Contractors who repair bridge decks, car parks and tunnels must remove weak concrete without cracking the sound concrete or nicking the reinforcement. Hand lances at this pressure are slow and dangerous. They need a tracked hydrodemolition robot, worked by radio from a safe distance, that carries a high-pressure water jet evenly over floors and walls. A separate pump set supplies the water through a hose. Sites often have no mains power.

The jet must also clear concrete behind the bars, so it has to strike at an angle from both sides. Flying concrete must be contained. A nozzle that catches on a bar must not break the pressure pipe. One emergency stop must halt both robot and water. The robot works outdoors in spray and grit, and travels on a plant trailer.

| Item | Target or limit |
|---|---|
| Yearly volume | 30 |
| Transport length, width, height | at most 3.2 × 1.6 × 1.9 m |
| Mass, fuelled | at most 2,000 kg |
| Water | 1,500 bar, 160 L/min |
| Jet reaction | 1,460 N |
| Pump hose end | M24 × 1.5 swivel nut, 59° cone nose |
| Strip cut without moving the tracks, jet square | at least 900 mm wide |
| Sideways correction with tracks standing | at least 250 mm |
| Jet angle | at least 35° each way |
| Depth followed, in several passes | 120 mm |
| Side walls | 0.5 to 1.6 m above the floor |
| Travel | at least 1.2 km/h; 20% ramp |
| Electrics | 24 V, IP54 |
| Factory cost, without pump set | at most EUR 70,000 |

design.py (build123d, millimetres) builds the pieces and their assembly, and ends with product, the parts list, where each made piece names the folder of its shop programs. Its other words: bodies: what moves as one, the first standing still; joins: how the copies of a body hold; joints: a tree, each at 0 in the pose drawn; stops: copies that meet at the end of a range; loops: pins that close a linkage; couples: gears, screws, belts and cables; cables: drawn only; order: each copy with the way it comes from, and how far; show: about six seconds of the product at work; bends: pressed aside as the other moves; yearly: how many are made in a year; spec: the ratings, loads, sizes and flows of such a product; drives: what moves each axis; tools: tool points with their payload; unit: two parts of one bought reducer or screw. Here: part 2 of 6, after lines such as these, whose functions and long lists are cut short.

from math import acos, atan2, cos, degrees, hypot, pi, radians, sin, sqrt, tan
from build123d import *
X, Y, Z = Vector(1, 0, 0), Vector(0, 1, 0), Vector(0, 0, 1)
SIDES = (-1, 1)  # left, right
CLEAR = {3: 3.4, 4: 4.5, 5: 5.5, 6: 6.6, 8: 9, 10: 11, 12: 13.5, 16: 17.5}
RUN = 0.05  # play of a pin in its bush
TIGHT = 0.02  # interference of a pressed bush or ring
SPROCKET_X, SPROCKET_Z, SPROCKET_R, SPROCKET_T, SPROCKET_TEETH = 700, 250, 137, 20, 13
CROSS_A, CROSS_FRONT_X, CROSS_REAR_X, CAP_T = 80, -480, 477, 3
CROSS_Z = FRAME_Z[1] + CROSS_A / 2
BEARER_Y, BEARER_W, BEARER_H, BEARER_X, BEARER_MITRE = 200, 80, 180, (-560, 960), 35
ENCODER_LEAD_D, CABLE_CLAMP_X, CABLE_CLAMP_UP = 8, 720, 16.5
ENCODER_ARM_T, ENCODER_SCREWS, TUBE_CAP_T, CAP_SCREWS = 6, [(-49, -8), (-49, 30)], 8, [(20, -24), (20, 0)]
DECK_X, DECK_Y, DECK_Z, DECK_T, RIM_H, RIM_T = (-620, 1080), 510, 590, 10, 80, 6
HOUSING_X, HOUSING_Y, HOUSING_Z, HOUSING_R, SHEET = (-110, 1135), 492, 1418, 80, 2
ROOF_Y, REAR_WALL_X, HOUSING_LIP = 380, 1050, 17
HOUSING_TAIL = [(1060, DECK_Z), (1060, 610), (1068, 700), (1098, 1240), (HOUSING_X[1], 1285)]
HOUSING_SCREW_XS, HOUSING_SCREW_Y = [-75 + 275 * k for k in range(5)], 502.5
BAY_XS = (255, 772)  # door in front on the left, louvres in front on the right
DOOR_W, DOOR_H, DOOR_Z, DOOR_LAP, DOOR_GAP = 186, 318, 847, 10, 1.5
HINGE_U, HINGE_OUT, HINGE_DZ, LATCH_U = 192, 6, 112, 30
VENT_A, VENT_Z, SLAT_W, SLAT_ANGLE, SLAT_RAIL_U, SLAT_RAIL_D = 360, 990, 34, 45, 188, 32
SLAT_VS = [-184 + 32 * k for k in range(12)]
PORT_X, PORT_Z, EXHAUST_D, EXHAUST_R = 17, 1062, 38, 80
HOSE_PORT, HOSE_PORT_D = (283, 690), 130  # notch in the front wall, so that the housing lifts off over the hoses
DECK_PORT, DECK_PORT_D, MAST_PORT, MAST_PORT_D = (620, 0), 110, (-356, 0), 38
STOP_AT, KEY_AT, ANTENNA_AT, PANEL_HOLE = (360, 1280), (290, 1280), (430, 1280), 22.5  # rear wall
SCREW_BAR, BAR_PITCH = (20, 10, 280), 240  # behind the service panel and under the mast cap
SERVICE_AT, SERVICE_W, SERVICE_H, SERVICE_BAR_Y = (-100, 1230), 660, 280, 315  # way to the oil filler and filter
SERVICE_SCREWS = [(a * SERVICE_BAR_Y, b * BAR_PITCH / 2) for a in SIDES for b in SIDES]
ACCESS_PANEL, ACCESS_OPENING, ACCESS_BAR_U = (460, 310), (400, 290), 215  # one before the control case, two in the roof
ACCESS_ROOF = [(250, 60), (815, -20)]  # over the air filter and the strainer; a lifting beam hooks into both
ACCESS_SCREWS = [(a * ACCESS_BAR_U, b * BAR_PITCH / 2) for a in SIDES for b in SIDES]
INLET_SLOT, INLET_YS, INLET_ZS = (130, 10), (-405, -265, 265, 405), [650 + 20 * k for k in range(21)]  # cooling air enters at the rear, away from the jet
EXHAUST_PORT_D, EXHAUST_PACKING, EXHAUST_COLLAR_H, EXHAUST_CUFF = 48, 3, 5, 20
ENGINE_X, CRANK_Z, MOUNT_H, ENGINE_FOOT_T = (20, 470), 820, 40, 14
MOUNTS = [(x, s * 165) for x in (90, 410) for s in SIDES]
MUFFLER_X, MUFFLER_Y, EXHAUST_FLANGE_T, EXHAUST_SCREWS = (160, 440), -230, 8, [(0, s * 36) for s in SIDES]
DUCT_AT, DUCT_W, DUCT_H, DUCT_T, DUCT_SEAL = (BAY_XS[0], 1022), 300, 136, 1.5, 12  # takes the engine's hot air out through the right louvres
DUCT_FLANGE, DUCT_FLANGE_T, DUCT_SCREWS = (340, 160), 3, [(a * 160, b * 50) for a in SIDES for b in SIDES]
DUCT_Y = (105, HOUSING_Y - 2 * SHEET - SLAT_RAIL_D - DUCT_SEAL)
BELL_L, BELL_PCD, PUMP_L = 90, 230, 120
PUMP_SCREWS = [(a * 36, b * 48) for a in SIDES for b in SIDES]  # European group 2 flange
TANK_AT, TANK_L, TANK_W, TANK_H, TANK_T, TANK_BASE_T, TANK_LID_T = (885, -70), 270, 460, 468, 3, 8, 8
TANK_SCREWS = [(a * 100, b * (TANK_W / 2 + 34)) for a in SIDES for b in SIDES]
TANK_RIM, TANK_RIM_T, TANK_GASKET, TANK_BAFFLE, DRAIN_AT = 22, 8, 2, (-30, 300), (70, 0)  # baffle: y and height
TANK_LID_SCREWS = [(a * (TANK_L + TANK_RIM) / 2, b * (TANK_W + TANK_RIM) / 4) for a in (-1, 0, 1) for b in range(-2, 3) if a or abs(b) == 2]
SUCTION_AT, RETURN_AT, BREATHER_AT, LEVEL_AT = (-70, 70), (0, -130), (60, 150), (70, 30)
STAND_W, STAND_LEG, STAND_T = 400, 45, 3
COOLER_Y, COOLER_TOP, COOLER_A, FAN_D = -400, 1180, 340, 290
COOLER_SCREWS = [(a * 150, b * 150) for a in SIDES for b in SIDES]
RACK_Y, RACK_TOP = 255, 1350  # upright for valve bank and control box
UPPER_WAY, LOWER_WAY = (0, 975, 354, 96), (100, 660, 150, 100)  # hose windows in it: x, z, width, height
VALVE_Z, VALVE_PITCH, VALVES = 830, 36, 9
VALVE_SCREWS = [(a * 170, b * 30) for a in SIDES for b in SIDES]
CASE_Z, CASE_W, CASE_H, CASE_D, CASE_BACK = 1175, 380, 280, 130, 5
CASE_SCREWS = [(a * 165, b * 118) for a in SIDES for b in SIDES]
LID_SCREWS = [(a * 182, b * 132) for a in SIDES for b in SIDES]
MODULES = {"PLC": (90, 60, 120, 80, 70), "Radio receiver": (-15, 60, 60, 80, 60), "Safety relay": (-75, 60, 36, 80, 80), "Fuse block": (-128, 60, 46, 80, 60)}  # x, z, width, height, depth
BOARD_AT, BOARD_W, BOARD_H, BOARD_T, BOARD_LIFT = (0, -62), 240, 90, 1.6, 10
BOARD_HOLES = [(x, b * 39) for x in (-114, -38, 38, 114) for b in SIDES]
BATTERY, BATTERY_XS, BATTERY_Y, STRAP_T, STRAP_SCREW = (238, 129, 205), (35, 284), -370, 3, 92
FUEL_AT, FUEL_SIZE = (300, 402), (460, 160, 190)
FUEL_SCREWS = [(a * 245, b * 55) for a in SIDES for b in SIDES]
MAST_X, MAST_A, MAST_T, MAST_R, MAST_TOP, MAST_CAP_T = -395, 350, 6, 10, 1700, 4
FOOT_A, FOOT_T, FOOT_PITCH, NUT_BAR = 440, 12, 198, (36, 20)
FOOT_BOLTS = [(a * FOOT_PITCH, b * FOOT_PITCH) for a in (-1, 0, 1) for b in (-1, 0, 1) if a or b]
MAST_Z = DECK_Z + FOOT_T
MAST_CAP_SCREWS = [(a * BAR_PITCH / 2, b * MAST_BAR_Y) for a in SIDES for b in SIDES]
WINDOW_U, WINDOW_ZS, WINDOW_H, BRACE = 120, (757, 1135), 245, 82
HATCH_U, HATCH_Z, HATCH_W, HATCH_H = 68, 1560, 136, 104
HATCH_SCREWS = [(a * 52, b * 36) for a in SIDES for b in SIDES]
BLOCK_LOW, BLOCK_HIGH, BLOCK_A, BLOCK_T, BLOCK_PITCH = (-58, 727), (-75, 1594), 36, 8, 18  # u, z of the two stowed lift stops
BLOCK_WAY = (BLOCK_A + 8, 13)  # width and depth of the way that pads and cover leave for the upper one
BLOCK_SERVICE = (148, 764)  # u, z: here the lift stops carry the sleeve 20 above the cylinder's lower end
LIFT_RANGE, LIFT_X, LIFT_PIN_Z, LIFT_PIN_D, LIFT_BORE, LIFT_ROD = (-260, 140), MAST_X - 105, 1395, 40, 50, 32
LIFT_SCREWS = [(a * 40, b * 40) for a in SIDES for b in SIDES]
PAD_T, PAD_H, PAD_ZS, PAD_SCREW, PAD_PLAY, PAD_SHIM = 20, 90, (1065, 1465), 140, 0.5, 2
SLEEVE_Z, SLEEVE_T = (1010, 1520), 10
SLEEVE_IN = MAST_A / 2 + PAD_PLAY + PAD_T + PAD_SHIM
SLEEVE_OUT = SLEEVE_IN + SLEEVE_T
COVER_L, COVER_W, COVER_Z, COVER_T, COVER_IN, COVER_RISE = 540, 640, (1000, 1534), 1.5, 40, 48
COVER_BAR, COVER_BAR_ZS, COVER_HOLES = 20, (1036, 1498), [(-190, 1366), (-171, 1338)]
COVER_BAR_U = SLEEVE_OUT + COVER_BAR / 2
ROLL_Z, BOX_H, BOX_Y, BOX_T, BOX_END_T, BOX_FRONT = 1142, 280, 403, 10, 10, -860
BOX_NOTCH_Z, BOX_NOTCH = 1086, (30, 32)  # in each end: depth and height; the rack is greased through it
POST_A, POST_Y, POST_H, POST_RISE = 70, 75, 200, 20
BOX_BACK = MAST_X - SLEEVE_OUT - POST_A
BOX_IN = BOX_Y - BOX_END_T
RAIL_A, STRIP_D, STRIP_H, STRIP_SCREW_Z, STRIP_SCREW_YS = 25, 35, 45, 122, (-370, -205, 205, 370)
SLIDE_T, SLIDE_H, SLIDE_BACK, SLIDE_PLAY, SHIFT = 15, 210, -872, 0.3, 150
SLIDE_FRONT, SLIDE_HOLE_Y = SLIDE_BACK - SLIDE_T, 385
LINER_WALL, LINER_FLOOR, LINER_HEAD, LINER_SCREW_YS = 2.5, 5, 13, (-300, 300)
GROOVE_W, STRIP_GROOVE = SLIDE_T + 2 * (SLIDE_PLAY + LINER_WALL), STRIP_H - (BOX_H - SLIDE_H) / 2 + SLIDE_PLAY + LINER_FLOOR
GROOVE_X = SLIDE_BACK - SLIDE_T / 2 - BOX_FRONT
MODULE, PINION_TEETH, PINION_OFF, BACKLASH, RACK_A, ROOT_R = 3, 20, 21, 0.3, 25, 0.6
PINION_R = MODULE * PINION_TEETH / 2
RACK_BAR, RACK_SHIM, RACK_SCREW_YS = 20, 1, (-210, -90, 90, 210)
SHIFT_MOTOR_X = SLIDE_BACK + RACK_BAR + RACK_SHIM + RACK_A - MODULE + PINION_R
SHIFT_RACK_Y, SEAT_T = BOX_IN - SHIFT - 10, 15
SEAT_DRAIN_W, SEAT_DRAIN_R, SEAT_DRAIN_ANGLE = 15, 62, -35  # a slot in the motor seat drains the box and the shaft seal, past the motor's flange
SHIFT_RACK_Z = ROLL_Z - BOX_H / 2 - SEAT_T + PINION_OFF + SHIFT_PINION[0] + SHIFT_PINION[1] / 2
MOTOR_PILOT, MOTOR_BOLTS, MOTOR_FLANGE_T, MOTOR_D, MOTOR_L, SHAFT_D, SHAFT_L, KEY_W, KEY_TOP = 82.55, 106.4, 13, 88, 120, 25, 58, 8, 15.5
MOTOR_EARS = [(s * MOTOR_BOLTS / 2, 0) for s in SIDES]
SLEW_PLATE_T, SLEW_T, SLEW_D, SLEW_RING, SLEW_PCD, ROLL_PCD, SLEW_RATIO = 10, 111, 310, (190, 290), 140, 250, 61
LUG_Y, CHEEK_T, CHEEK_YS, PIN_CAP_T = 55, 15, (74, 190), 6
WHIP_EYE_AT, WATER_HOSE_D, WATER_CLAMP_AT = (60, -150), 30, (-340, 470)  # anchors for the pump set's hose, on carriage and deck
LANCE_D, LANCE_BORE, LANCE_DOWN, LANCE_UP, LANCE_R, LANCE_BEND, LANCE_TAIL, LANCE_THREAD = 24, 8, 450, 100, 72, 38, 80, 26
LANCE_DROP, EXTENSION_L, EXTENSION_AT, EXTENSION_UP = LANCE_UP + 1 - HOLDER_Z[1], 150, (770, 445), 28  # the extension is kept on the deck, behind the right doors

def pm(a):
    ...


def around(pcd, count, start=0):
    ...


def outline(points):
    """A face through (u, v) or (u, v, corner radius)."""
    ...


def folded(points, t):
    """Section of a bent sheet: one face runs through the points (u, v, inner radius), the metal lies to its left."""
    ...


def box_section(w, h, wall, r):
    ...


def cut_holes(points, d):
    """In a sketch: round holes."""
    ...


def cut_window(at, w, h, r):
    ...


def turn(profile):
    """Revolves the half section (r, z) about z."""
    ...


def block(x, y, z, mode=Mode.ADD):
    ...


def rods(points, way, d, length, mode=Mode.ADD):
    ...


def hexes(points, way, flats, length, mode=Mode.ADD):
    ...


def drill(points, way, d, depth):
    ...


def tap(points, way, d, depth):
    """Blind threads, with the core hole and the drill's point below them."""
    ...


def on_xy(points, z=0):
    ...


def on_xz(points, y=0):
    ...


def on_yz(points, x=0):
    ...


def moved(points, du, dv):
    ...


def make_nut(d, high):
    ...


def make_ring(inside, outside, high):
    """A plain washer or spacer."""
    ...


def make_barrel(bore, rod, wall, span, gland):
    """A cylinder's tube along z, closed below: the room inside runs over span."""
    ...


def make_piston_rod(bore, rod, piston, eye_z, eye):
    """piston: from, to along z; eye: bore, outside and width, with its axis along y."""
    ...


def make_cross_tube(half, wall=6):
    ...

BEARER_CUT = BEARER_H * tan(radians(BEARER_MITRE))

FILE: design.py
def make_bearer():
    with BuildPart() as bearer:
        extrude(Plane.YZ.offset(BEARER_X[0]) * box_section(BEARER_W, BEARER_H, 6, 10), BEARER_X[1] - BEARER_X[0])
        split(bisect_by=Plane(origin=(BEARER_X[1] - BEARER_CUT / 2, 0, 0), z_dir=(-BEARER_H, 0, BEARER_CUT)))
    return bearer.part


def make_bearer_cap(high):
    with BuildPart() as cap:
        with BuildSketch():
            RectangleRounded(BEARER_W - 4, high - 6, 8)
            cut_holes([(0, 15 - high / 2)], 5)  # vent and drain
        extrude(amount=CAP_T)
    return cap.part


def make_bearer_front_cap():
    return make_bearer_cap(BEARER_H)


def make_bearer_rear_cap():
    return make_bearer_cap(round(hypot(BEARER_H, BEARER_CUT)))


def make_encoder_arm():
    """From the rear cross tube to the left sprocket; the origin is on the sprocket's axis."""
    with BuildPart() as arm:
        with BuildSketch(Plane.XZ):
            root = CROSS_REAR_X + 6 - SPROCKET_X
            add(outline([(root, -8, 3), (-80, -8, 10), (-65, -24, 4), (40, -24, 4), (40, 44, 4), (root, 44, 3)]))
            cut_holes(moved(CAP_SCREWS, CROSS_REAR_X - SPROCKET_X, CROSS_Z - SPROCKET_Z), CLEAR[8])
            cut_holes(ENCODER_SCREWS, 6)
            cut_holes([(0, 0)], 30)
        extrude(amount=ENCODER_ARM_T)
    return arm.part


ENCODER_GLAND = (22, -42, 74)


def make_step_encoder():
    """Reads the magnet on the hub; its back is y = 0."""
    with BuildPart() as encoder:
        block((-36, 50), (-56, 0), (-22, 56))
        chamfer(encoder.edges().filter_by(Axis.Y), 3)
        block((-62, -30), (-8, 0), (-22, 56))
        rods([(0, 0, 0)], Y, 24, 10)
        hexes([ENCODER_GLAND], -Z, 20, 18)
        drill(on_xz(ENCODER_SCREWS), -Y, CLEAR[6], 8)
    return encoder.part


# ---------------------------------------------------------------- Deck and housing

def make_deck_plate():
    with BuildPart() as deck:
        with BuildSketch():
            add(outline([(DECK_X[0], -DECK_Y, 2), (DECK_X[1], -DECK_Y, 2), (DECK_X[1], DECK_Y, 2), (DECK_X[0], DECK_Y, 2)]))
            cut_holes(moved(FOOT_BOLTS, MAST_X, 0), CLEAR[16])
            cut_holes([DECK_PORT], DECK_PORT_D)
            cut_holes([MAST_PORT], MAST_PORT_D)
            cut_holes(moved([DRAIN_AT], *TANK_AT), 44)
            cut_holes(MOUNTS + moved(TANK_SCREWS, *TANK_AT), 10)
            cut_holes(moved(LIFT_SCREWS, LIFT_X, 0) + moved(FUEL_SCREWS, *FUEL_AT) + [(x, BATTERY_Y + s * STRAP_SCREW) for x in BATTERY_XS for s in SIDES], 8)
            cut_holes([(x, s * HOUSING_SCREW_Y) for x in HOUSING_SCREW_XS for s in SIDES], 6)
        extrude(amount=-DECK_T)
    return deck.part


def make_flat_bar(w, h, length):
    """Along y, hanging from z = 0."""
    with BuildPart() as bar:
        with BuildSketch(Plane.XZ):
            Rectangle(w, h, align=(Align.CENTER, Align.MAX))
        extrude(amount=length / 2, both=True)
    return bar.part


def make_side_rim():
    return make_flat_bar(RIM_T, RIM_H, DECK_X[1] - DECK_X[0])


def make_end_rim():
    return make_flat_bar(RIM_T, RIM_H, 2 * (DECK_Y - RIM_T))


def make_joist():
    return make_cross_tube(DECK_Y - RIM_T, 5)


def make_nut_bar():
    with BuildPart() as bar:
        add(make_flat_bar(*NUT_BAR, FOOT_A))
        drill([(0, k * FOOT_PITCH, 0) for k in (-1, 0, 1)], -Z, 16, NUT_BAR[1])
    return bar.part


def make_housing_side(s, door_x, vent_x):
    with BuildPart() as side:
        section = [(HOUSING_Y + HOUSING_LIP, DECK_Z + SHEET), (HOUSING_Y, DECK_Z + SHEET, SHEET), (HOUSING_Y, HOUSING_Z, HOUSING_R - SHEET), (ROOF_Y, HOUSING_Z)]
        extrude(Plane.YZ.offset(HOUSING_X[0]) * folded(section, SHEET), HOUSING_X[1] - HOUSING_X[0], X)
        with BuildSketch(Plane.XZ):
            add(outline([*HOUSING_TAIL, (HOUSING_X[1] + 1, HOUSING_TAIL[-1][1]), (HOUSING_X[1] + 1, DECK_Z)]))
            with Locations((vent_x, VENT_Z)):
                RectangleRounded(VENT_A, VENT_A, 25)
            with Locations(*[(door_x + k * DOOR_W / 2, DOOR_Z) for k in SIDES]):
                RectangleRounded(DOOR_W - 2 * DOOR_LAP, DOOR_H - 2 * DOOR_LAP, 5)
            if s < 0:
                with Locations((PORT_X, PORT_Z)):
                    Circle(EXHAUST_PORT_D / 2)
            else:
                with Locations((door_x, CASE_Z)):
                    RectangleRounded(*ACCESS_OPENING, 6)
                with Locations(*moved(ACCESS_SCREWS, door_x, CASE_Z)):
                    Circle(CLEAR[6] / 2)
        extrude(amount=-DECK_Y, mode=Mode.SUBTRACT)
        drill([(x, HOUSING_SCREW_Y, DECK_Z) for x in HOUSING_SCREW_XS], Z, CLEAR[6], SHEET)
        if s < 0:
            mirror(about=Plane.XZ, mode=Mode.REPLACE)
    return side.part


def make_left_side():
    return make_housing_side(-1, *BAY_XS)


def make_right_side():
    return make_housing_side(1, *BAY_XS[::-1])


def make_housing_roof():
    with BuildPart() as roof:
        with BuildSketch():
            Rectangle(HOUSING_X[1] - HOUSING_X[0], 2 * ROOF_Y, align=(Align.MIN, Align.CENTER))
            for at in moved(ACCESS_ROOF, -HOUSING_X[0], 0):
                cut_window(at, *ACCESS_OPENING, 6)
                cut_holes(moved(ACCESS_SCREWS, *at), CLEAR[6])
        extrude(amount=-SHEET)
    return roof.part


def wall_outline():
    y, z, r = HOUSING_Y - SHEET, HOUSING_Z - SHEET, HOUSING_R - SHEET
    return outline([(-y, DECK_Z), (y, DECK_Z), (y, z, r), (-y, z, r)])


def make_front_wall():
    with BuildPart() as wall:
        with BuildSketch(Plane.YZ):
            add(wall_outline())
            with Locations((HOSE_PORT[0], DECK_Z)):
                SlotCenterToCenter(2 * (HOSE_PORT[1] - DECK_Z), HOSE_PORT_D, rotation=90, mode=Mode.SUBTRACT)
        extrude(amount=SHEET)
    return wall.part


def make_rear_wall():
    with BuildPart() as wall:
        with BuildSketch(Plane.YZ):
            add(wall_outline())
            cut_holes([STOP_AT, KEY_AT, ANTENNA_AT], PANEL_HOLE)
            cut_window(SERVICE_AT, SERVICE_W - 60, SERVICE_H - 40, 20)
            cut_holes(moved(SERVICE_SCREWS, *SERVICE_AT), CLEAR[6])
            with Locations(*[(y, z) for y in INLET_YS for z in INLET_ZS]):
                SlotOverall(*INLET_SLOT, mode=Mode.SUBTRACT)
        extrude(amount=SHEET)
    return wall.part


def make_service_panel():
    """Its slots let more cooling air in."""
    with BuildPart() as panel:
        with BuildSketch(Plane.YZ):
            RectangleRounded(SERVICE_W, SERVICE_H, 8)
            cut_holes(SERVICE_SCREWS, CLEAR[6])
            with GridLocations(145, 20, 4, 10):
                SlotOverall(130, 8, mode=Mode.SUBTRACT)
        extrude(amount=SHEET)
    return panel.part


def make_access_panel():
    with BuildPart() as panel:
        with BuildSketch():
            RectangleRounded(*ACCESS_PANEL, 8)
            cut_holes(ACCESS_SCREWS, CLEAR[6])
        extrude(amount=SHEET)
    return panel.part


def make_screw_bar():
    with BuildPart() as bar:
        add(make_flat_bar(*SCREW_BAR))
        drill([(0, y, 0) for y in pm(BAR_PITCH / 2)], -Z, 6, SCREW_BAR[1])
    return bar.part


def make_louvre_slat():
    with BuildPart() as slat:
        with BuildSketch():
            Rectangle(2 * (SLAT_RAIL_U + SHEET), SLAT_W)
        extrude(amount=SHEET / 2, both=True)
    return slat.part


def make_louvre_rail():
    """Stands on edge behind the vent, with a slot for each slat."""
    with BuildPart() as rail:
        with BuildSketch(Plane.YZ):
            with Locations(((SLAT_VS[0] + SLAT_VS[-1]) / 2, 0)):
                Rectangle(SLAT_VS[-1] - SLAT_VS[0] + 36, SLAT_RAIL_D)
            with Locations(*[(v, 0) for v in SLAT_VS]):
                Rectangle(SLAT_W + 0.3, SHEET + 0.3, rotation=-SLAT_ANGLE, mode=Mode.SUBTRACT)
        extrude(amount=SHEET / 2, both=True)
    return rail.part


def make_louvre_baffle():
    """Closes the right louvres round the air duct, so that the hot air can't be drawn back in."""
    with BuildPart() as baffle:
        with BuildSketch():
            with Locations((0, (SLAT_VS[0] + SLAT_VS[-1]) / 2)):
                RectangleRounded(2 * (SLAT_RAIL_U + 4), SLAT_VS[-1] - SLAT_VS[0] + 36, 3)
            cut_window((0, DUCT_AT[1] - VENT_Z), DUCT_W - 12, DUCT_H - 12, 6)
        extrude(amount=-SHEET)
    return baffle.part


def make_door_leaf(latch=False):
    """x from the seam to the hinges, z outward from the panel."""
    with BuildPart() as leaf:
        with BuildSketch():
            with Locations(((DOOR_W + DOOR_GAP) / 2, 0)):
                RectangleRounded(DOOR_W - DOOR_GAP, DOOR_H, 3)
            if latch:
                cut_holes([(LATCH_U, 0)], PANEL_HOLE)
        extrude(amount=SHEET)
    return leaf.part


def make_plain_door():
    return make_door_leaf()


def make_latch_door():
    return make_door_leaf(True)


def make_hinge_base():
    """Weld-on hinge about y: the part on the panel, with its pin."""
    with BuildPart() as base:
        rods([(0, y, 0) for y in (-24, 10.2)], Y, 10, 13.8)
        rods([(0, -24, 0)], Y, 5, 48)
        for y in ((-24, -10.2), (10.2, 24)):
            block((0, 18), y, (-HINGE_OUT, 2.5 - HINGE_OUT))
    return base.part


def make_hinge_flap():
    with BuildPart() as flap:
        rods([(0, -10, 0)], Y, 10, 20)
        block((-22, 0), pm(10), (SHEET - HINGE_OUT, SHEET + 2 - HINGE_OUT))
        block((-22, -7), pm(24), (SHEET - HINGE_OUT, SHEET + 2 - HINGE_OUT))
        drill([(0, -10, 0)], Y, 5.1, 20)
    return flap.part


def make_latch_housing():
    """Quarter-turn latch, M22; its plate laps the other leaf."""
    with BuildPart() as housing:
        with BuildSketch():
            with Locations((-7, 0)):
                RectangleRounded(56, 40, 3)
        extrude(amount=4)
        rods([(0, 0, 0)], -Z, 22, 14)
        drill([(0, 0, 4)], -Z, 12.1, 18)
    return housing.part


def make_latch_nut():
    return make_nut(22, 4)


def make_latch_knob():
    with BuildPart() as knob:
        turn([(0, -14.1), (6, -14.1), (6, 4.1), (10, 4.1), (10, 6), (0, 6)])
        block(pm(3), pm(10), (6, 10))
        block(pm(4), pm(4), (-17, -14))
        drill([(0, 0, -17)], Z, 5, 10)
    return knob.part


def make_latch_tongue():
    with BuildPart() as tongue:
        back = -2 * SHEET - 0.05
        extrude(Plane.XZ * outline([(9, -14.1), (-17, -14.1), (-23, back), (-36, back), (-36, back - 3), (-25, back - 3), (-19, -17.1), (9, -17.1)]), 8, both=True)
        block(pm(4), pm(4), (-18, -14), Mode.SUBTRACT)
    return tongue.part


def make_exhaust_collar():
    """A ring of packing in it carries the tailpipe and keeps its heat off the paint."""
    with BuildPart() as collar:
        r, spigot, h = EXHAUST_D / 2 + EXHAUST_PACKING - 2 * TIGHT, EXHAUST_PORT_D / 2 - 0.1, EXHAUST_COLLAR_H
        turn([(r, -SHEET), (spigot, -SHEET), (spigot, 0), (27, 0), (27, h - 2), (25, h), (r, h)])
    return collar.part


def make_edge_grommet(d, wall):
    """Rubber grommet in a hole of d, through a wall that lies from z = 0 to wall."""
    with BuildPart() as grommet:
        r, lip = d / 2, d / 2 + (4 if d > 50 else 1.5)
        turn([(r - 4, -3), (lip, -3), (lip, 0), (r, 0), (r, wall), (lip, wall), (lip, wall + 3), (r - 4, wall + 3)])
    return grommet.part


def make_edge_trim():
    """Round the hose notch; the origin is the centre of its arch, and the legs run to -y."""
    r = HOSE_PORT_D / 2
    section = Plane.XZ * outline([(r - 4, -3), (r + 8, -3), (r + 8, 0), (r, 0), (r, SHEET), (r + 8, SHEET), (r + 8, SHEET + 3), (r - 4, SHEET + 3)])
    with BuildPart() as trim:
        revolve(section, Axis.Z, 180)
        for leg in (section, Rot(0, 0, 180) * section):
            extrude(leg, HOSE_PORT[1] - DECK_Z - 1, -Y)
    return trim.part


def make_cable_clamp():
    """Two plastic jaws on a weld plate at z = 0; the cable passes along y."""
    with BuildPart() as clamp:
        block(pm(17), pm(15), (0, 30))
        drill([(0, -15, CABLE_CLAMP_UP)], Y, ENCODER_LEAD_D, 30)
    return clamp.part


def make_water_clamp():
    """Two plastic jaws on a weld plate at z = 0; the hose passes along x."""
    with BuildPart() as clamp:
        block(pm(15), pm(35), (0, 64))
        drill([(-15, 0, 34)], X, WATER_HOSE_D, 30)
    return clamp.part


def make_extension_clamp():
    """Two plastic jaws on a weld plate at z = 0; the tube lies along x."""
    with BuildPart() as clamp:
        block(pm(15), pm(28), (0, 52))
        drill([(-15, 0, EXTENSION_UP)], X, LANCE_D, 30)
    return clamp.part


def make_antenna():
    with BuildPart() as antenna:
        turn([(0, -18), (11, -18), (11, 0), (22, 0), (22, 16), (16, 24), (0, 24)])
    return antenna.part


def make_panel_switch(mushroom):
    """22 mm panel switch; the panel's face is z = 0."""
    with BuildPart() as switch:
        turn([(0, -48), (10, -48), (10, -18), (11, -18), (11, 0), (15, 0), (15, 10)] + ([(9, 10), (9, 20), (20, 20), (20, 28), (14, 33), (0, 33)] if mushroom else [(0, 10)]))
        if not mushroom:
            block(pm(11), pm(1.5), (10, 32))
    return switch.part


# ---------------------------------------------------------------- Power unit and controls

ENGINE_Z = DECK_Z + MOUNT_H
ENGINE_POINTS = {"starter": ((300, -205, CRANK_Z - 40), -Y, 14), "earth": ((150, -146, CRANK_Z + 40), -Y, 14), "harness": ((400, 130, CRANK_Z + 100), Y, 26),
                 "fuel": ((330, 142, CRANK_Z + 60), Y, 14)}  # studs, socket and nipple: place, way, diameter
PUMP_PORT = (56, 70)  # from its axis and its flange


def make_engine_mount():
    with BuildPart() as mount:
        turn([(0, -10), (5, -10), (5, 0), (30, 0), (30, 4), (26, 8), (26, MOUNT_H - 8), (30, MOUNT_H - 4), (30, MOUNT_H), (5, MOUNT_H), (5, MOUNT_H - 16), (0, MOUNT_H - 16)])
    return mount.part


def make_engine():
    """Air-cooled twin with its fan cowl, hot-air outlet, starter, air filter and silencer; the origin lies on the deck's centre line, at the height of its feet."""
    crank, (front, rear) = CRANK_Z - ENGINE_Z, ENGINE_X
    with BuildPart() as engine:
        extrude(Plane.YZ.offset(front + 50) * outline([(-110, 0, 15), (110, 0, 15), (135, crank, 60), (90, crank + 150, 20), (-90, crank + 150, 20), (-135, crank, 60)]), rear - front - 80, X)
        for x in (90, 410):
            block((x - 25, x + 25), pm(185), (0, ENGINE_FOOT_T))
        for x in (185, 335):
            rods([(x, 0, crank + 150)], Z, 104, 150)
            rods([(x, 0, crank + 162 + 18 * k) for k in range(8)], Z, 144, 5)
            with Locations((x, 0, crank + 340)):
                Box(130, 150, 80)
            rods([(x, -70, PORT_Z - ENGINE_Z + 90)], (0, MUFFLER_Y + 70, -90), 40, hypot(MUFFLER_Y + 70, 90))
        rods([(front, 0, crank + 20)], X, 330, 60)
        with Locations((DUCT_AT[0], DUCT_Y[0], DUCT_AT[1] - ENGINE_Z)):  # cowling over the fins, with its hot-air outlet
            Box(DUCT_FLANGE[0], DUCT_Y[0], DUCT_FLANGE[1], align=(Align.CENTER, Align.MAX, Align.CENTER))
            Box(DUCT_W - 4, 16, DUCT_H - 4, align=(Align.CENTER, Align.MAX, Align.CENTER), mode=Mode.SUBTRACT)
        drill(on_xz(moved(DUCT_SCREWS, DUCT_AT[0], DUCT_AT[1] - ENGINE_Z), DUCT_Y[0]), -Y, 6, 14)
        rods([(rear - 30, 0, crank)], X, 260, 30)
        rods([(200, -150, crank - 40)], X, 76, 150)
        rods([(140, 135, crank + 350)], X, 130, 220)
        rods([(MUFFLER_X[0], MUFFLER_Y, PORT_Z - ENGINE_Z)], X, 130, MUFFLER_X[1] - MUFFLER_X[0])
        drill([(MUFFLER_X[0], MUFFLER_Y, PORT_Z - ENGINE_Z)], X, EXHAUST_D - 4, 60)
        drill(on_yz(moved(EXHAUST_SCREWS, MUFFLER_Y, PORT_Z - ENGINE_Z), MUFFLER_X[0]), X, 8, 16)
        for at, way, d in ENGINE_POINTS.values():
            rods([Vector(at) - Z * ENGINE_Z], -way, d, 30)
        drill(on_xy(MOUNTS), Z, CLEAR[10], ENGINE_FOOT_T)
        drill(on_yz(moved(around(BELL_PCD, 4, 45), 0, crank), rear), -X, 10, 22)
        rods([(rear, 0, crank)], X, 25, 40)
    return engine.part


def make_bell_housing():
    """With its flexible coupling; z points away from the engine."""
    with BuildPart() as bell:
        turn([(90, 0), (130, 0), (130, 14), (98, 14), (80, BELL_L), (25, BELL_L), (25, BELL_L - 20), (76, BELL_L - 20)])
        turn([(12.5, 8), (32, 8), (32, BELL_L - 20), (9, BELL_L - 20), (9, 42), (12.5, 42)])
        drill(on_xy(around(BELL_PCD, 4, 45)), Z, CLEAR[10], 14)
        drill(on_xy(PUMP_SCREWS, BELL_L), -Z, 8, 18)
    return bell.part


def make_oil_pump():
    with BuildPart() as pump:
        with BuildSketch():
            RectangleRounded(90, 114, 9)
        extrude(amount=16)
        with BuildSketch():
            SlotOverall(100, 72, rotation=90)
        extrude(amount=PUMP_L)
        hexes([(-PUMP_PORT[0], 0, PUMP_PORT[1])], X, 32, 2 * PUMP_PORT[0])
        rods([(0, 0, 0)], -Z, 49.9, 5)
        rods([(0, 0, 0)], -Z, 18, 44)
        drill(on_xy(PUMP_SCREWS), Z, CLEAR[8], 16)
    return pump.part


def make_duct_flange():
    with BuildPart() as flange:
        with BuildSketch(Plane.XZ):
            RectangleRounded(*DUCT_FLANGE, 4)
            cut_window((0, 0), DUCT_W - 6, DUCT_H - 6, 3)
            cut_holes(DUCT_SCREWS, CLEAR[6])
        extrude(amount=-DUCT_FLANGE_T)
    return flange.part


def make_duct_wall():
    """One of two angles, from the flange toward +y."""
    with BuildPart() as wall:
        x, z = DUCT_W / 2, DUCT_H / 2
        extrude(Plane.XZ * folded([(-x, z - DUCT_T), (-x, -z, 2), (x, -z)], DUCT_T), DUCT_Y[1] - DUCT_Y[0] - DUCT_FLANGE_T, Y)
    return wall.part


def make_duct_seal():
    """Sponge rubber on the duct's edge; it lets the engine rock against the baffle."""
    with BuildPart() as seal:
        with BuildSketch(Plane.XZ):
            RectangleRounded(DUCT_W + 12, DUCT_H + 12, 6)
            cut_window((0, 0), DUCT_W - 12, DUCT_H - 12, 3)
        extrude(amount=-DUCT_SEAL)
    return seal.part


EXHAUST_LEGS = (MUFFLER_X[0] - 2 - PORT_X - EXHAUST_R, EXHAUST_CUFF + 5)
FLEX_Y = (MUFFLER_Y - EXHAUST_R - EXHAUST_LEGS[1] + EXHAUST_CUFF, SHEET + 4 - HOUSING_Y)  # it ends inside the wall, so the housing lifts off once the tailpipe is drawn


def make_exhaust_hose():
    """Stainless bellows along z, with a band clamp on each cuff."""
    with BuildPart() as hose:
        r, length = EXHAUST_D / 2, FLEX_Y[0] - FLEX_Y[1]
        waves = [(r + 2 + 4 * (k % 2), EXHAUST_CUFF + (length - 2 * EXHAUST_CUFF) * k / 20) for k in range(21)]
        turn([(r, 0), (r + 2, 0), *waves, (r + 2, length), (r, length)])
        add([Pos(0, 0, z) * make_ring(EXHAUST_D + 2, EXHAUST_D + 8, EXHAUST_CUFF - 6) for z in (3, length - EXHAUST_CUFF + 3)])
    return hose.part


def make_tailpipe():
    return make_ring(EXHAUST_D - 4, EXHAUST_D, FLEX_Y[1] + EXHAUST_CUFF + HOUSING_Y + EXHAUST_COLLAR_H)


def make_exhaust_pipe():
    """The origin is the corner of its bend."""
    with BuildPart() as pipe:
        with BuildLine():
            FilletPolyline((EXHAUST_LEGS[0] + EXHAUST_R, 0), (0, 0), (0, -EXHAUST_LEGS[1] - EXHAUST_R), radius=EXHAUST_R)
        with BuildSketch(Plane.YZ.offset(EXHAUST_LEGS[0] + EXHAUST_R)):
            Circle(EXHAUST_D / 2)
            Circle(EXHAUST_D / 2 - 2, mode=Mode.SUBTRACT)
        sweep()
    return pipe.part


def make_exhaust_flange():
    with BuildPart() as flange:
        with BuildSketch(Plane.YZ):
            SlotOverall(100, 56, rotation=90)
            cut_holes([(0, 0)], EXHAUST_D + 0.2)
            cut_holes(EXHAUST_SCREWS, CLEAR[8])
        extrude(amount=-EXHAUST_FLANGE_T)
    return flange.part


def make_tank_base():
    with BuildPart() as base:
        with BuildSketch():
            RectangleRounded(TANK_L + 16, TANK_W + 94, 10)
            cut_holes(TANK_SCREWS, CLEAR[10])
            cut_holes([DRAIN_AT], 12)
        extrude(amount=TANK_BASE_T)
    return base.part

def make_tank_wall():
    """One of two angles."""
    with BuildPart() as wall:
        x, y = TANK_L / 2, TANK_W / 2
        extrude(folded([(-x, y - TANK_T), (-x, -y, 4), (x, -y)], TANK_T), TANK_H, Z)
    return wall.part


def make_tank_baffle():
    """Between return and suction; its lower corners let the oil pass and drain."""
    with BuildPart() as baffle:
        x, high = TANK_L / 2 - TANK_T, TANK_BAFFLE[1]
        extrude(Plane.XZ * outline([(40 - x, 0), (x - 40, 0), (x, 40), (x, high), (-x, high), (-x, 40)]), TANK_T / 2, both=True)
    return baffle.part


def make_tank_frame(t, hole):
    with BuildPart() as frame:
        with BuildSketch():
            RectangleRounded(TANK_L + 2 * TANK_RIM, TANK_W + 2 * TANK_RIM, 8)
            cut_window((0, 0), TANK_L - 12, TANK_W - 12, 6)
            cut_holes(TANK_LID_SCREWS, hole)
        extrude(amount=t)
    return frame.part


def make_tank_rim():
    return make_tank_frame(TANK_RIM_T, 6)


def make_tank_gasket():
    return make_tank_frame(TANK_GASKET, 7)


TANK_FITTINGS = {"Suction strainer": (SUCTION_AT, 60), "Return filter": (RETURN_AT, 64), "Filler breather": (BREATHER_AT, 48), "Level switch": (LEVEL_AT, 24)}  # place, hole


def fitting_screws(hole):
    return [(s * (hole / 2 + 14), 0) for s in SIDES]


def make_tank_lid():
    """Screwed on, so that the tank can be cleaned."""
    with BuildPart() as lid:
        with BuildSketch():
            RectangleRounded(TANK_L + 2 * TANK_RIM, TANK_W + 2 * TANK_RIM, 8)
            cut_holes(TANK_LID_SCREWS, CLEAR[6])
            for at, hole in TANK_FITTINGS.values():
                cut_holes([at], hole)
                cut_holes(moved(fitting_screws(hole), *at), 6)
        extrude(amount=TANK_LID_T)
    return lid.part


FITTING_H = 50


def make_tank_fitting(name, stem, deep):
    """A flange on the lid with a head above and a stem and element below."""
    hole, high = TANK_FITTINGS[name][1], FITTING_H
    with BuildPart() as fitting:
        r = hole / 2 - 0.5
        turn([(0, -deep), (r, -deep), (r, -0.65 * deep), (stem / 2, -0.65 * deep), (stem / 2, -10), (r, -10), (r, 0), (r + 4, 0), (r + 4, high - 4), (r, high), (0, high)])
        with BuildSketch():
            SlotCenterToCenter(hole + 28, 20)
        extrude(amount=8)
        drill(on_xy(fitting_screws(hole)), Z, CLEAR[6], 8)
    return fitting.part


def stand_section():
    """A channel whose web lies on y = 0 and whose legs point to +y."""
    return folded([(-STAND_W / 2, STAND_LEG), (-STAND_W / 2, 0, 4), (STAND_W / 2, 0, 4), (STAND_W / 2, STAND_LEG)], STAND_T)


def make_cooler_stand():
    with BuildPart() as stand:
        extrude(stand_section(), COOLER_TOP - DECK_Z, Z)
        drill([(0, 0, VENT_Z - DECK_Z)], Y, FAN_D + 6, STAND_T)
        drill(on_xz(moved(COOLER_SCREWS, 0, VENT_Z - DECK_Z)), Y, CLEAR[8], STAND_T)
    return stand.part


COOLER_CORE, COOLER_PORT_X, COOLER_PORT_Y, FITTING_L = 54, 140, -27, 14


def make_oil_cooler():
    """The core lies to -y, the fan to +y."""
    with BuildPart() as cooler:
        block(pm(COOLER_A / 2), (-COOLER_CORE, 0), pm(COOLER_A / 2))
        with Locations(*[(0, -COOLER_CORE, 14 * k) for k in range(-9, 10)]):
            Box(COOLER_A - 70, 20, 7, mode=Mode.SUBTRACT)
        rods([(0, 0, 0)], Y, FAN_D, 36)
        drill([(0, 36, 0)], -Y, FAN_D - 12, 30)
        rods([(0, 0, 0)], Y, 100, 62)
        with Locations(*[Pos(0, 20, 0) * Rot(0, 60 * k, 0) * Pos(0, 0, 90) * Rot(0, 0, 20) for k in range(6)]):
            Box(56, 2, 90)
        hexes([(x, COOLER_PORT_Y, COOLER_A / 2) for x in pm(COOLER_PORT_X)], Z, 30, FITTING_L)
        rods([(0, 62, 0)], Y, 18, 12)  # socket
        drill(on_xz(COOLER_SCREWS), -Y, 8, 16)
    return cooler.part


def make_control_stand():
    with BuildPart() as stand:
        extrude(stand_section(), RACK_TOP - DECK_Z, Z)
        with BuildSketch(Plane.XZ):
            for x, z, w, h in (UPPER_WAY, LOWER_WAY):
                with Locations((-x, z - DECK_Z)):
                    RectangleRounded(w, h, 20)
        extrude(amount=-STAND_T, mode=Mode.SUBTRACT)
        drill(on_xz(moved(VALVE_SCREWS, 0, VALVE_Z - DECK_Z)), Y, CLEAR[8], STAND_T)
        drill(on_xz(moved(CASE_SCREWS, 0, CASE_Z - DECK_Z)), Y, CLEAR[6], STAND_T)
    return stand.part


VALVE_US = [(k - (VALVES - 1) / 2) * VALVE_PITCH for k in range(VALVES)]
VALVE_PORT_YS, VALVE_HALF, VALVE_FEED_US, VALVE_FEED_Y, VALVE_SOCKET_Y = (22, 52), 45, (-165, 165), 40, 55


def make_valve_bank():
    """Manifold on y = 0 with nine double solenoid valves on its front and the work ports below."""
    with BuildPart() as bank:
        block(pm(190), (0, 75), pm(VALVE_HALF))
        for u in VALVE_US:
            block((u - 17, u + 17), (75, 125), pm(34))
        rods([(u, 102, -85) for u in VALVE_US], Z, 32, 170)
        hexes([(u, y, -VALVE_HALF) for u in VALVE_US for y in VALVE_PORT_YS], -Z, 22, FITTING_L)
        hexes([(u, VALVE_FEED_Y, VALVE_HALF) for u in VALVE_FEED_US], Z, 30, FITTING_L)
        rods([(0, VALVE_SOCKET_Y, VALVE_HALF)], Z, 34, 26)  # one socket for all coils
        drill(on_xz(VALVE_SCREWS), Y, 8, 18)
    return bank.part


def module_screws(name):
    x, z, _, h, _ = MODULES[name]
    return [(x, z + s * (h / 2 + 6)) for s in SIDES]


CASE_PORTS, CASE_PORT_Y, CASE_PORT_D = (-110, 0, 110), 70, 40  # in its floor


def make_control_case():
    """Sheet steel case with its mounting plate; open toward +y."""
    with BuildPart() as case:
        block(pm(CASE_W / 2), (0, CASE_D), pm(CASE_H / 2))
        block(pm(CASE_W / 2 - 1.5), (CASE_BACK, CASE_D), pm(CASE_H / 2 - 1.5), Mode.SUBTRACT)
        rods(on_xz(LID_SCREWS, CASE_D), -Y, 15, 16)
        drill(on_xz(LID_SCREWS, CASE_D), -Y, 5, 16)
        drill(on_xz(CASE_SCREWS), Y, CLEAR[6], CASE_BACK)
        drill(on_xz([p for name in MODULES for p in module_screws(name)]), Y, 4, CASE_BACK)
        rods(on_xz(moved(BOARD_HOLES, *BOARD_AT), CASE_BACK), Y, 6, BOARD_LIFT)
        drill(on_xz(moved(BOARD_HOLES, *BOARD_AT), CASE_BACK + BOARD_LIFT), -Y, 3, 8)
        drill([(u, CASE_PORT_Y, -CASE_H / 2) for u in CASE_PORTS], Z, CASE_PORT_D, 1.5)
    return case.part


def make_control_lid():
    with BuildPart() as lid:
        block(pm(CASE_W / 2), (0, 2), pm(CASE_H / 2))
        drill(on_xz(LID_SCREWS), Y, CLEAR[5], 2)
    return lid.part


def make_module(name):
    """A control unit with two screw tabs and a terminal strip."""
    _, _, w, h, d = MODULES[name]
    with BuildPart() as module:
        block(pm(w / 2), (0, d - 10), pm(h / 2))
        block(pm(w / 2), (0, d), pm(h / 2 - 14))
        block(pm(8), (0, 4), pm(h / 2 + 12))
        drill([(0, 0, s * (h / 2 + 6)) for s in SIDES], Y, CLEAR[4], 4)
    return module.part


def make_valve_board():
    with BuildPart() as board:
        with BuildSketch():
            Rectangle(BOARD_W, BOARD_H)
            cut_holes(BOARD_HOLES, 3.2)
        extrude(amount=BOARD_T)
    return board.part


BATTERY_POSTS = [(s * 85, 40, BATTERY[2] + 18) for s in SIDES]  # minus, plus


def make_battery():
    with BuildPart() as battery:
        block(pm(BATTERY[0] / 2), pm(BATTERY[1] / 2), (0, BATTERY[2]))
        rods([(x, y, z - 18) for x, y, z in BATTERY_POSTS], Z, 18, 18)
    return battery.part


FUSE_STUD = (35, 0, 14)


def make_battery_fuse():
    """Clamped on the plus post, whose top is z = 0."""
    with BuildPart() as fuse:
        rods([(0, 0, -16)], Z, 28, 14)
        block((0, FUSE_STUD[0]), pm(11), (-14, -8))
        block((FUSE_STUD[0] - 11, FUSE_STUD[0] + 11), pm(11), (-14, FUSE_STUD[2]))
        drill([(0, 0, -16)], Z, 18, 14)
    return fuse.part


def make_battery_chock():
    """Tacked on against a battery."""
    return make_flat_bar(10, 20, 100)


def make_battery_strap():
    with BuildPart() as strap:
        y, z, foot = BATTERY[1] / 2 + 4, BATTERY[2], STRAP_SCREW + 14
        extrude(Plane.YZ * folded([(-foot, 0), (-y, 0, 4), (-y, z, 4), (y, z, 4), (y, 0, 4), (foot, 0)], STRAP_T), 20, both=True)
        drill([(0, s * STRAP_SCREW, 0) for s in SIDES], Z, CLEAR[8], STRAP_T)
    return strap.part


def make_fuel_tank():
    """Its filler hose ends behind the right doors."""
    l, w, h = FUEL_SIZE
    foot, cap = Vector(l / 2 - 50, 0, h - 5), Vector(l / 2 + 110, 35, h + 100)
    with BuildPart() as tank:
        block(pm(l / 2), pm(w / 2), (4, h))
        fillet(tank.edges().filter_by(Axis.X), 25)
        block(pm(l / 2 + 30), pm(w / 2 - 10), (0, 4))
        with BuildLine():
            FilletPolyline(foot, foot + 42 * Z, cap - 42 * Z, cap, radius=26)
        with BuildSketch(Plane(origin=foot)):
            Circle(20)
        sweep()
        rods([cap - 4 * Z], Z, 56, 22)
        rods([(0, 0, h)], Z, 14, FITTING_L)
        block(pm(l / 2 - 2), pm(w / 2 - 10), (14, h - 10), Mode.SUBTRACT)
        drill(on_xy(FUEL_SCREWS), Z, CLEAR[8], 4)
    return tank.part


# ---------------------------------------------------------------- Mast and lift; x and y from the mast's axis

def mast_windows(z):
    """Two triangles on either side of a diagonal brace; u runs away from the bent corner."""
    u, top = WINDOW_U, z + WINDOW_H
    return [outline([(-u - 8, z, 8), (u, z, 8), (u, top + 8, 8)]), outline([(-u, z + BRACE - 8, 8), (u + 8, top + BRACE, 8), (-u, top + BRACE, 8)])]


def make_mast_wall():
    """One of two angles: the front and the left face."""
    h = MAST_A / 2
    with BuildPart() as wall:
        extrude(Plane.XY.offset(MAST_Z) * folded([(-h, h - MAST_T), (-h, -h, MAST_R), (h, -h)], MAST_T), MAST_TOP - MAST_CAP_T - MAST_Z, Z)
        with BuildSketch(Plane.XZ.offset(h)):
            add([face for z in WINDOW_ZS for face in mast_windows(z)])
            with Locations((HATCH_U, HATCH_Z)):
                RectangleRounded(HATCH_W + 2, HATCH_H + 2, 9)
        extrude(amount=-MAST_T, mode=Mode.SUBTRACT)
        with BuildSketch(Plane.YZ.offset(-h)):
            add(mast_windows(WINDOW_ZS[0]))
            with Locations((0, LIFT_PIN_Z + sum(LIFT_RANGE) / 2)):  # way for the lift pin
                SlotCenterToCenter(LIFT_RANGE[1] - LIFT_RANGE[0], LIFT_PIN_D + 6, rotation=90)
        extrude(amount=MAST_T, mode=Mode.SUBTRACT)
        drill([(u + s * BLOCK_PITCH / 2, -h, z) for u, z in (BLOCK_LOW, BLOCK_HIGH, BLOCK_SERVICE) for s in SIDES], Y, 6, MAST_T)
    return wall.part


def make_mast_foot():
    with BuildPart() as foot:
        with BuildSketch():
            RectangleRounded(FOOT_A, FOOT_A, 6)
            cut_window((0, 0), MAST_A - 26, MAST_A - 26, 8)
            cut_holes(FOOT_BOLTS, CLEAR[16])
        extrude(amount=FOOT_T)
    return foot.part


def make_mast_cap():
    """Screwed on, so that the lift cylinder can be drawn out upward."""
    with BuildPart() as cap:
        h, r = MAST_A / 2, MAST_R + MAST_T
        with BuildSketch():
            add(outline([(-h, -h, r), (h, -h), (h, h, r), (-h, h)]))
            cut_holes(MAST_CAP_SCREWS, CLEAR[6])
        extrude(amount=MAST_CAP_T)
    return cap.part


def make_hatch():
    """Lies flush, so that the pads slide over it."""
    with BuildPart() as hatch:
        with BuildSketch():
            RectangleRounded(HATCH_W, HATCH_H, 8)
        extrude(amount=-MAST_T)
        with Locations(*HATCH_SCREWS):
            CounterSinkHole(CLEAR[6] / 2, 1.12 * 6, counter_sink_angle=90)
    return hatch.part


def make_hatch_frame():
    with BuildPart() as frame:
        with BuildSketch():
            RectangleRounded(HATCH_W + 24, HATCH_H + 24, 6)
            cut_window((0, 0), HATCH_W - 56, HATCH_H - 16, 8)
            cut_holes(HATCH_SCREWS, 6)
        extrude(amount=-MAST_T)
    return frame.part


def make_lift_stop():
    """Stowed as drawn. Screwed to the service holes, the two carry the sleeve by its pads while the lift pin is drawn."""
    with BuildPart() as stop:
        with BuildSketch():
            RectangleRounded(BLOCK_A, BLOCK_A - 4, 2)
            cut_holes([(s * BLOCK_PITCH / 2, 0) for s in SIDES], CLEAR[6])
        extrude(amount=BLOCK_T)
    return stop.part


LIFT_ROOM, LIFT_PISTON = (30, 30 + 40 + LIFT_RANGE[1] - LIFT_RANGE[0]), 40  # above the deck
LIFT_PORTS = [(46, 0, z) for z in (45, LIFT_ROOM[1] - 12)]


def make_lift_barrel():
    with BuildPart() as barrel:
        add(make_barrel(LIFT_BORE, LIFT_ROD, 6.5, LIFT_ROOM, 34))
        block(pm(52), pm(52), (0, 16))
        block((26, LIFT_PORTS[0][0]), pm(22), (16, 80))  # counterbalance valve
        rods(LIFT_PORTS[1:], -X, 26, 20)
        drill(on_xy(LIFT_SCREWS), Z, CLEAR[8], 16)
    return barrel.part


def make_lift_rod():
    low = LIFT_ROOM[0] - LIFT_RANGE[0]
    return make_piston_rod(LIFT_BORE, LIFT_ROD, (low, low + LIFT_PISTON), LIFT_PIN_Z - DECK_Z, (LIFT_PIN_D, 68, 40))


def make_pin(d, length, thread):
    """Ground pin about z with a tapped hole in each end."""
    with BuildPart() as pin:
        r, h = (d - RUN) / 2, length / 2 - 0.15
        turn([(0, -h), (r - 1, -h), (r, 1 - h), (r, h - 1), (r - 1, h), (0, h)])
        for s in SIDES:
            tap([(0, 0, s * h)], -s * Z, thread, 2 * thread)
    return pin.part


def make_lift_pin():
    return make_pin(LIFT_PIN_D, 2 * SLEEVE_OUT, 8)


def make_pin_cap(d, screw=8):
    with BuildPart() as cap:
        turn([(CLEAR[screw] / 2, 0), (d / 2, 0), (d / 2, PIN_CAP_T - 1), (d / 2 - 1, PIN_CAP_T), (CLEAR[screw] / 2, PIN_CAP_T)])
    return cap.part


def make_large_pin_cap():
    return make_pin_cap(50)


def make_small_pin_cap():
    return make_pin_cap(38)


def make_sleeve_plate(width, end):
    """Stands in the y-z plane at its own height."""
    with BuildPart() as plate:
        with BuildSketch(Plane.YZ):
            with Locations((0, sum(SLEEVE_Z) / 2)):
                Rectangle(width, SLEEVE_Z[1] - SLEEVE_Z[0])
            cut_holes([(s * PAD_SCREW, z) for s in SIDES for z in PAD_ZS], CLEAR[8])
            if end:
                cut_holes([(0, LIFT_PIN_Z)], LIFT_PIN_D + 0.2)
            else:
                cut_window((0, sum(PAD_ZS) / 2), 220, 220, 40)
        extrude(amount=SLEEVE_T)
    return plate.part


def make_sleeve_end():
    return make_sleeve_plate(2 * SLEEVE_OUT, True)


def make_sleeve_side():
    return make_sleeve_plate(2 * SLEEVE_IN, False)


def make_pad(t, hole):
    with BuildPart() as pad:
        with BuildSketch(Plane.YZ):
            RectangleRounded(MAST_A - 20, PAD_H, 5)
            cut_holes([(s * PAD_SCREW, 0) for s in SIDES], hole)
        extrude(amount=-t)
    return pad.part


def make_slide_pad():
    with BuildPart() as pad:
        add(make_pad(PAD_T, 8))
        block((-PAD_T, BLOCK_WAY[1] - PAD_T), [BLOCK_HIGH[0] + u for u in pm(BLOCK_WAY[0] / 2)], pm(PAD_H / 2), Mode.SUBTRACT)
    return pad.part


def make_pad_shim():
    """A thinner or thicker one sets the play on the welded mast and takes up wear."""
    return make_pad(PAD_SHIM, CLEAR[8])


def make_cover_bar():
    with BuildPart() as bar:
        half = COVER_W / 2 - COVER_T - 0.3
        with BuildSketch(Plane.XZ):
            Rectangle(COVER_BAR, COVER_BAR)
        extrude(amount=half, both=True)
        for s in SIDES:
            tap([(0, s * half, 0)], -s * Y, 6, 15)
    return bar.part


def make_cover_panel(half, inset=0):
    """Its outer face is y = 0 and the sloping top leans to +y; half: half its length at the corners."""
    low, high = COVER_Z
    lean = atan2(COVER_IN, COVER_RISE)
    relief = high - 2 * COVER_T * tan(lean / 2) - 1
    with BuildPart() as panel:
        extrude(Plane.YZ * folded([(COVER_IN, high + COVER_RISE), (0, high, COVER_T), (0, low)], COVER_T), half - inset, both=True)
        for s in SIDES:
            block((s * (half - 2.5), s * half), (0, 2 * COVER_IN), (relief, high + 2 * COVER_RISE), Mode.SUBTRACT)
        with BuildSketch(Plane(origin=(0, 0, high), x_dir=X, z_dir=(0, -cos(lean), sin(lean)))):  # mitres
            slant = hypot(COVER_IN, COVER_RISE) + 1
            add([outline([(s * (half - 2.5), 2), (s * (half - 2.5), slant), (s * (half - 1.25 - slant * sin(lean)), slant)]) for s in SIDES])
        extrude(amount=-2 * COVER_T, mode=Mode.SUBTRACT)
    return panel.part


def make_cover_side():
    with BuildPart() as side:
        add(make_cover_panel(COVER_L / 2))
        drill([(s * COVER_BAR_U, 0, z) for s in SIDES for z in COVER_BAR_ZS] + on_xz(COVER_HOLES), Y, CLEAR[6], COVER_T)
    return side.part


def make_cover_rear():
    return make_cover_panel(COVER_W / 2, COVER_T)


def make_cover_front():
    with BuildPart() as front:
        add(make_cover_rear())
        block(pm(POST_Y + POST_A / 2 + 10), pm(5), (COVER_Z[0], ROLL_Z + POST_RISE + POST_H / 2 + 10), Mode.SUBTRACT)  # way for the posts
    return front.part


def make_cover_top():
    with BuildPart() as top:
        with BuildSketch():
            Rectangle(COVER_L - 2 * COVER_IN, COVER_W - 2 * COVER_IN)
            cut_window((0, 0), MAST_A + 10, MAST_A + 10, 4)
            cut_window((BLOCK_HIGH[0], -MAST_A / 2), BLOCK_WAY[0], 2 * BLOCK_WAY[1] + 2, 3)
        extrude(amount=COVER_T)
    return top.part


# ---------------------------------------------------------------- Cross slide; z from the roll axis

def make_box_post():
    with BuildPart() as post:
        extrude(box_section(POST_A, POST_A, 6, 10), POST_H / 2, both=True)
    return post.part


def make_box_back():
    with BuildPart() as back:
        with BuildSketch(Plane.YZ):
            Rectangle(2 * BOX_IN, BOX_H)
            cut_holes([(s * PAD_SCREW, PAD_ZS[0] - ROLL_Z) for s in SIDES], 20)  # reach the pad screws
        extrude(amount=-BOX_T)
    return back.part


def make_box_top():
    """x from the front of the box."""
    with BuildPart() as top:
        with BuildSketch():
            Rectangle(BOX_BACK - BOX_T - BOX_FRONT, 2 * BOX_IN, align=(Align.MIN, Align.CENTER))
        extrude(amount=BOX_T)
    return top.part


def make_box_floor():
    with BuildPart() as floor:
        add(make_box_top())
        drill([(SHIFT_MOTOR_X - BOX_FRONT, 0, 0)], Z, 2 * (PINION_R + MODULE + 2), BOX_T)
    return floor.part


def make_motor_seat():
    with BuildPart() as seat:
        with BuildSketch():
            with Locations((4, 0)):
                RectangleRounded(144, 110, 12)
            cut_holes([(0, 0)], MOTOR_PILOT + 0.25)
            cut_holes(MOTOR_EARS, 12)
            with PolarLocations(SEAT_DRAIN_R / 2, 1, SEAT_DRAIN_ANGLE):
                SlotOverall(SEAT_DRAIN_R, SEAT_DRAIN_W, mode=Mode.SUBTRACT)
        extrude(amount=SEAT_T)
    return seat.part


def make_box_end():
    with BuildPart() as end:
        with BuildSketch(Plane.XZ):
            with Locations(((BOX_BACK - BOX_FRONT) / 2, 0)):
                RectangleRounded(BOX_BACK - BOX_FRONT, BOX_H, 1.5)
            cut_window((0, BOX_NOTCH_Z - ROLL_Z), 2 * BOX_NOTCH[0], BOX_NOTCH[1], 2)
        extrude(amount=BOX_END_T / 2, both=True)
    return end.part


def make_box_rail():
    """Takes the screws of a guide strip; z from the plate that it is welded to."""
    with BuildPart() as rail:
        block((0, RAIL_A), pm(BOX_IN), (0, RAIL_A))
        drill([(0, y, BOX_H / 2 - BOX_T - STRIP_SCREW_Z) for y in STRIP_SCREW_YS], X, 10, RAIL_A)
    return rail.part


def make_guide_strip():
    """The lower one: x from the front of the box, z from its underside."""
    with BuildPart() as strip:
        block((-STRIP_D, 0), pm(BOX_Y), (0, STRIP_H))
        block((GROOVE_X - GROOVE_W / 2, GROOVE_X + GROOVE_W / 2), pm(BOX_Y), (STRIP_H - STRIP_GROOVE, STRIP_H), Mode.SUBTRACT)
        tap([(GROOVE_X, y, STRIP_H - STRIP_GROOVE) for y in LINER_SCREW_YS], -Z, 5, 10)
        screws = [(-STRIP_D, y, BOX_H / 2 - STRIP_SCREW_Z) for y in STRIP_SCREW_YS]
        drill(screws, X, CLEAR[10], STRIP_D)
        drill(screws, X, 18, 11)
    return strip.part


def liner_section():
    """x, z from the middle of the groove's floor."""
    side = [(GROOVE_W / 2, 0), (GROOVE_W / 2, STRIP_GROOVE), (GROOVE_W / 2 - LINER_WALL, STRIP_GROOVE), (GROOVE_W / 2 - LINER_WALL, LINER_FLOOR)]
    return side + [(-x, z) for x, z in side[::-1]]


def make_slide_liner():
    """Wear channel of acetal: it runs dry and wet, and the plate pushes the grit out of its open ends."""
    with BuildPart() as liner:
        extrude(Plane.XZ * outline(liner_section()), BOX_Y, both=True)
        head = LINER_HEAD / 2
        sink = Solid.revolve(Plane.XZ * outline([(0, 0), (CLEAR[5] / 2, 0), (CLEAR[5] / 2, LINER_FLOOR - head + CLEAR[5] / 2), (head, LINER_FLOOR), (0, LINER_FLOOR)]), 360, Axis.Z)
        add([Pos(0, y) * sink for y in LINER_SCREW_YS], mode=Mode.SUBTRACT)
    return liner.part


def make_slide_plate():
    with BuildPart() as plate:
        with BuildSketch(Plane.YZ):
            Rectangle(2 * BOX_Y, SLIDE_H)
            cut_holes(around(SLEW_PCD, 6), CLEAR[12])
            cut_holes([(y, SHIFT_RACK_Z - ROLL_Z) for y in RACK_SCREW_YS], CLEAR[8])
            cut_holes([(y, BOX_NOTCH_Z - ROLL_Z) for y in pm(SLIDE_HOLE_Y)], CLEAR[8])  # it hangs by these in the plating bath
        extrude(amount=-SLIDE_T)
    return plate.part


def make_rack_bar():
    """Its ends stop the slide on the ends of the box."""
    with BuildPart() as bar:
        block((0, RACK_BAR), pm(BOX_IN - SHIFT), pm(RACK_BAR / 2))
        drill([(0, y, 0) for y in RACK_SCREW_YS], X, CLEAR[8], RACK_BAR)
    return bar.part


def make_rack_shim():
    """A thinner or thicker one sets the backlash."""
    with BuildPart() as shim:
        with BuildSketch(Plane.YZ):
            Rectangle(2 * SHIFT_RACK_Y, RACK_BAR)
            cut_holes([(y, 0) for y in RACK_SCREW_YS], CLEAR[8])
        extrude(amount=RACK_SHIM)
    return shim.part
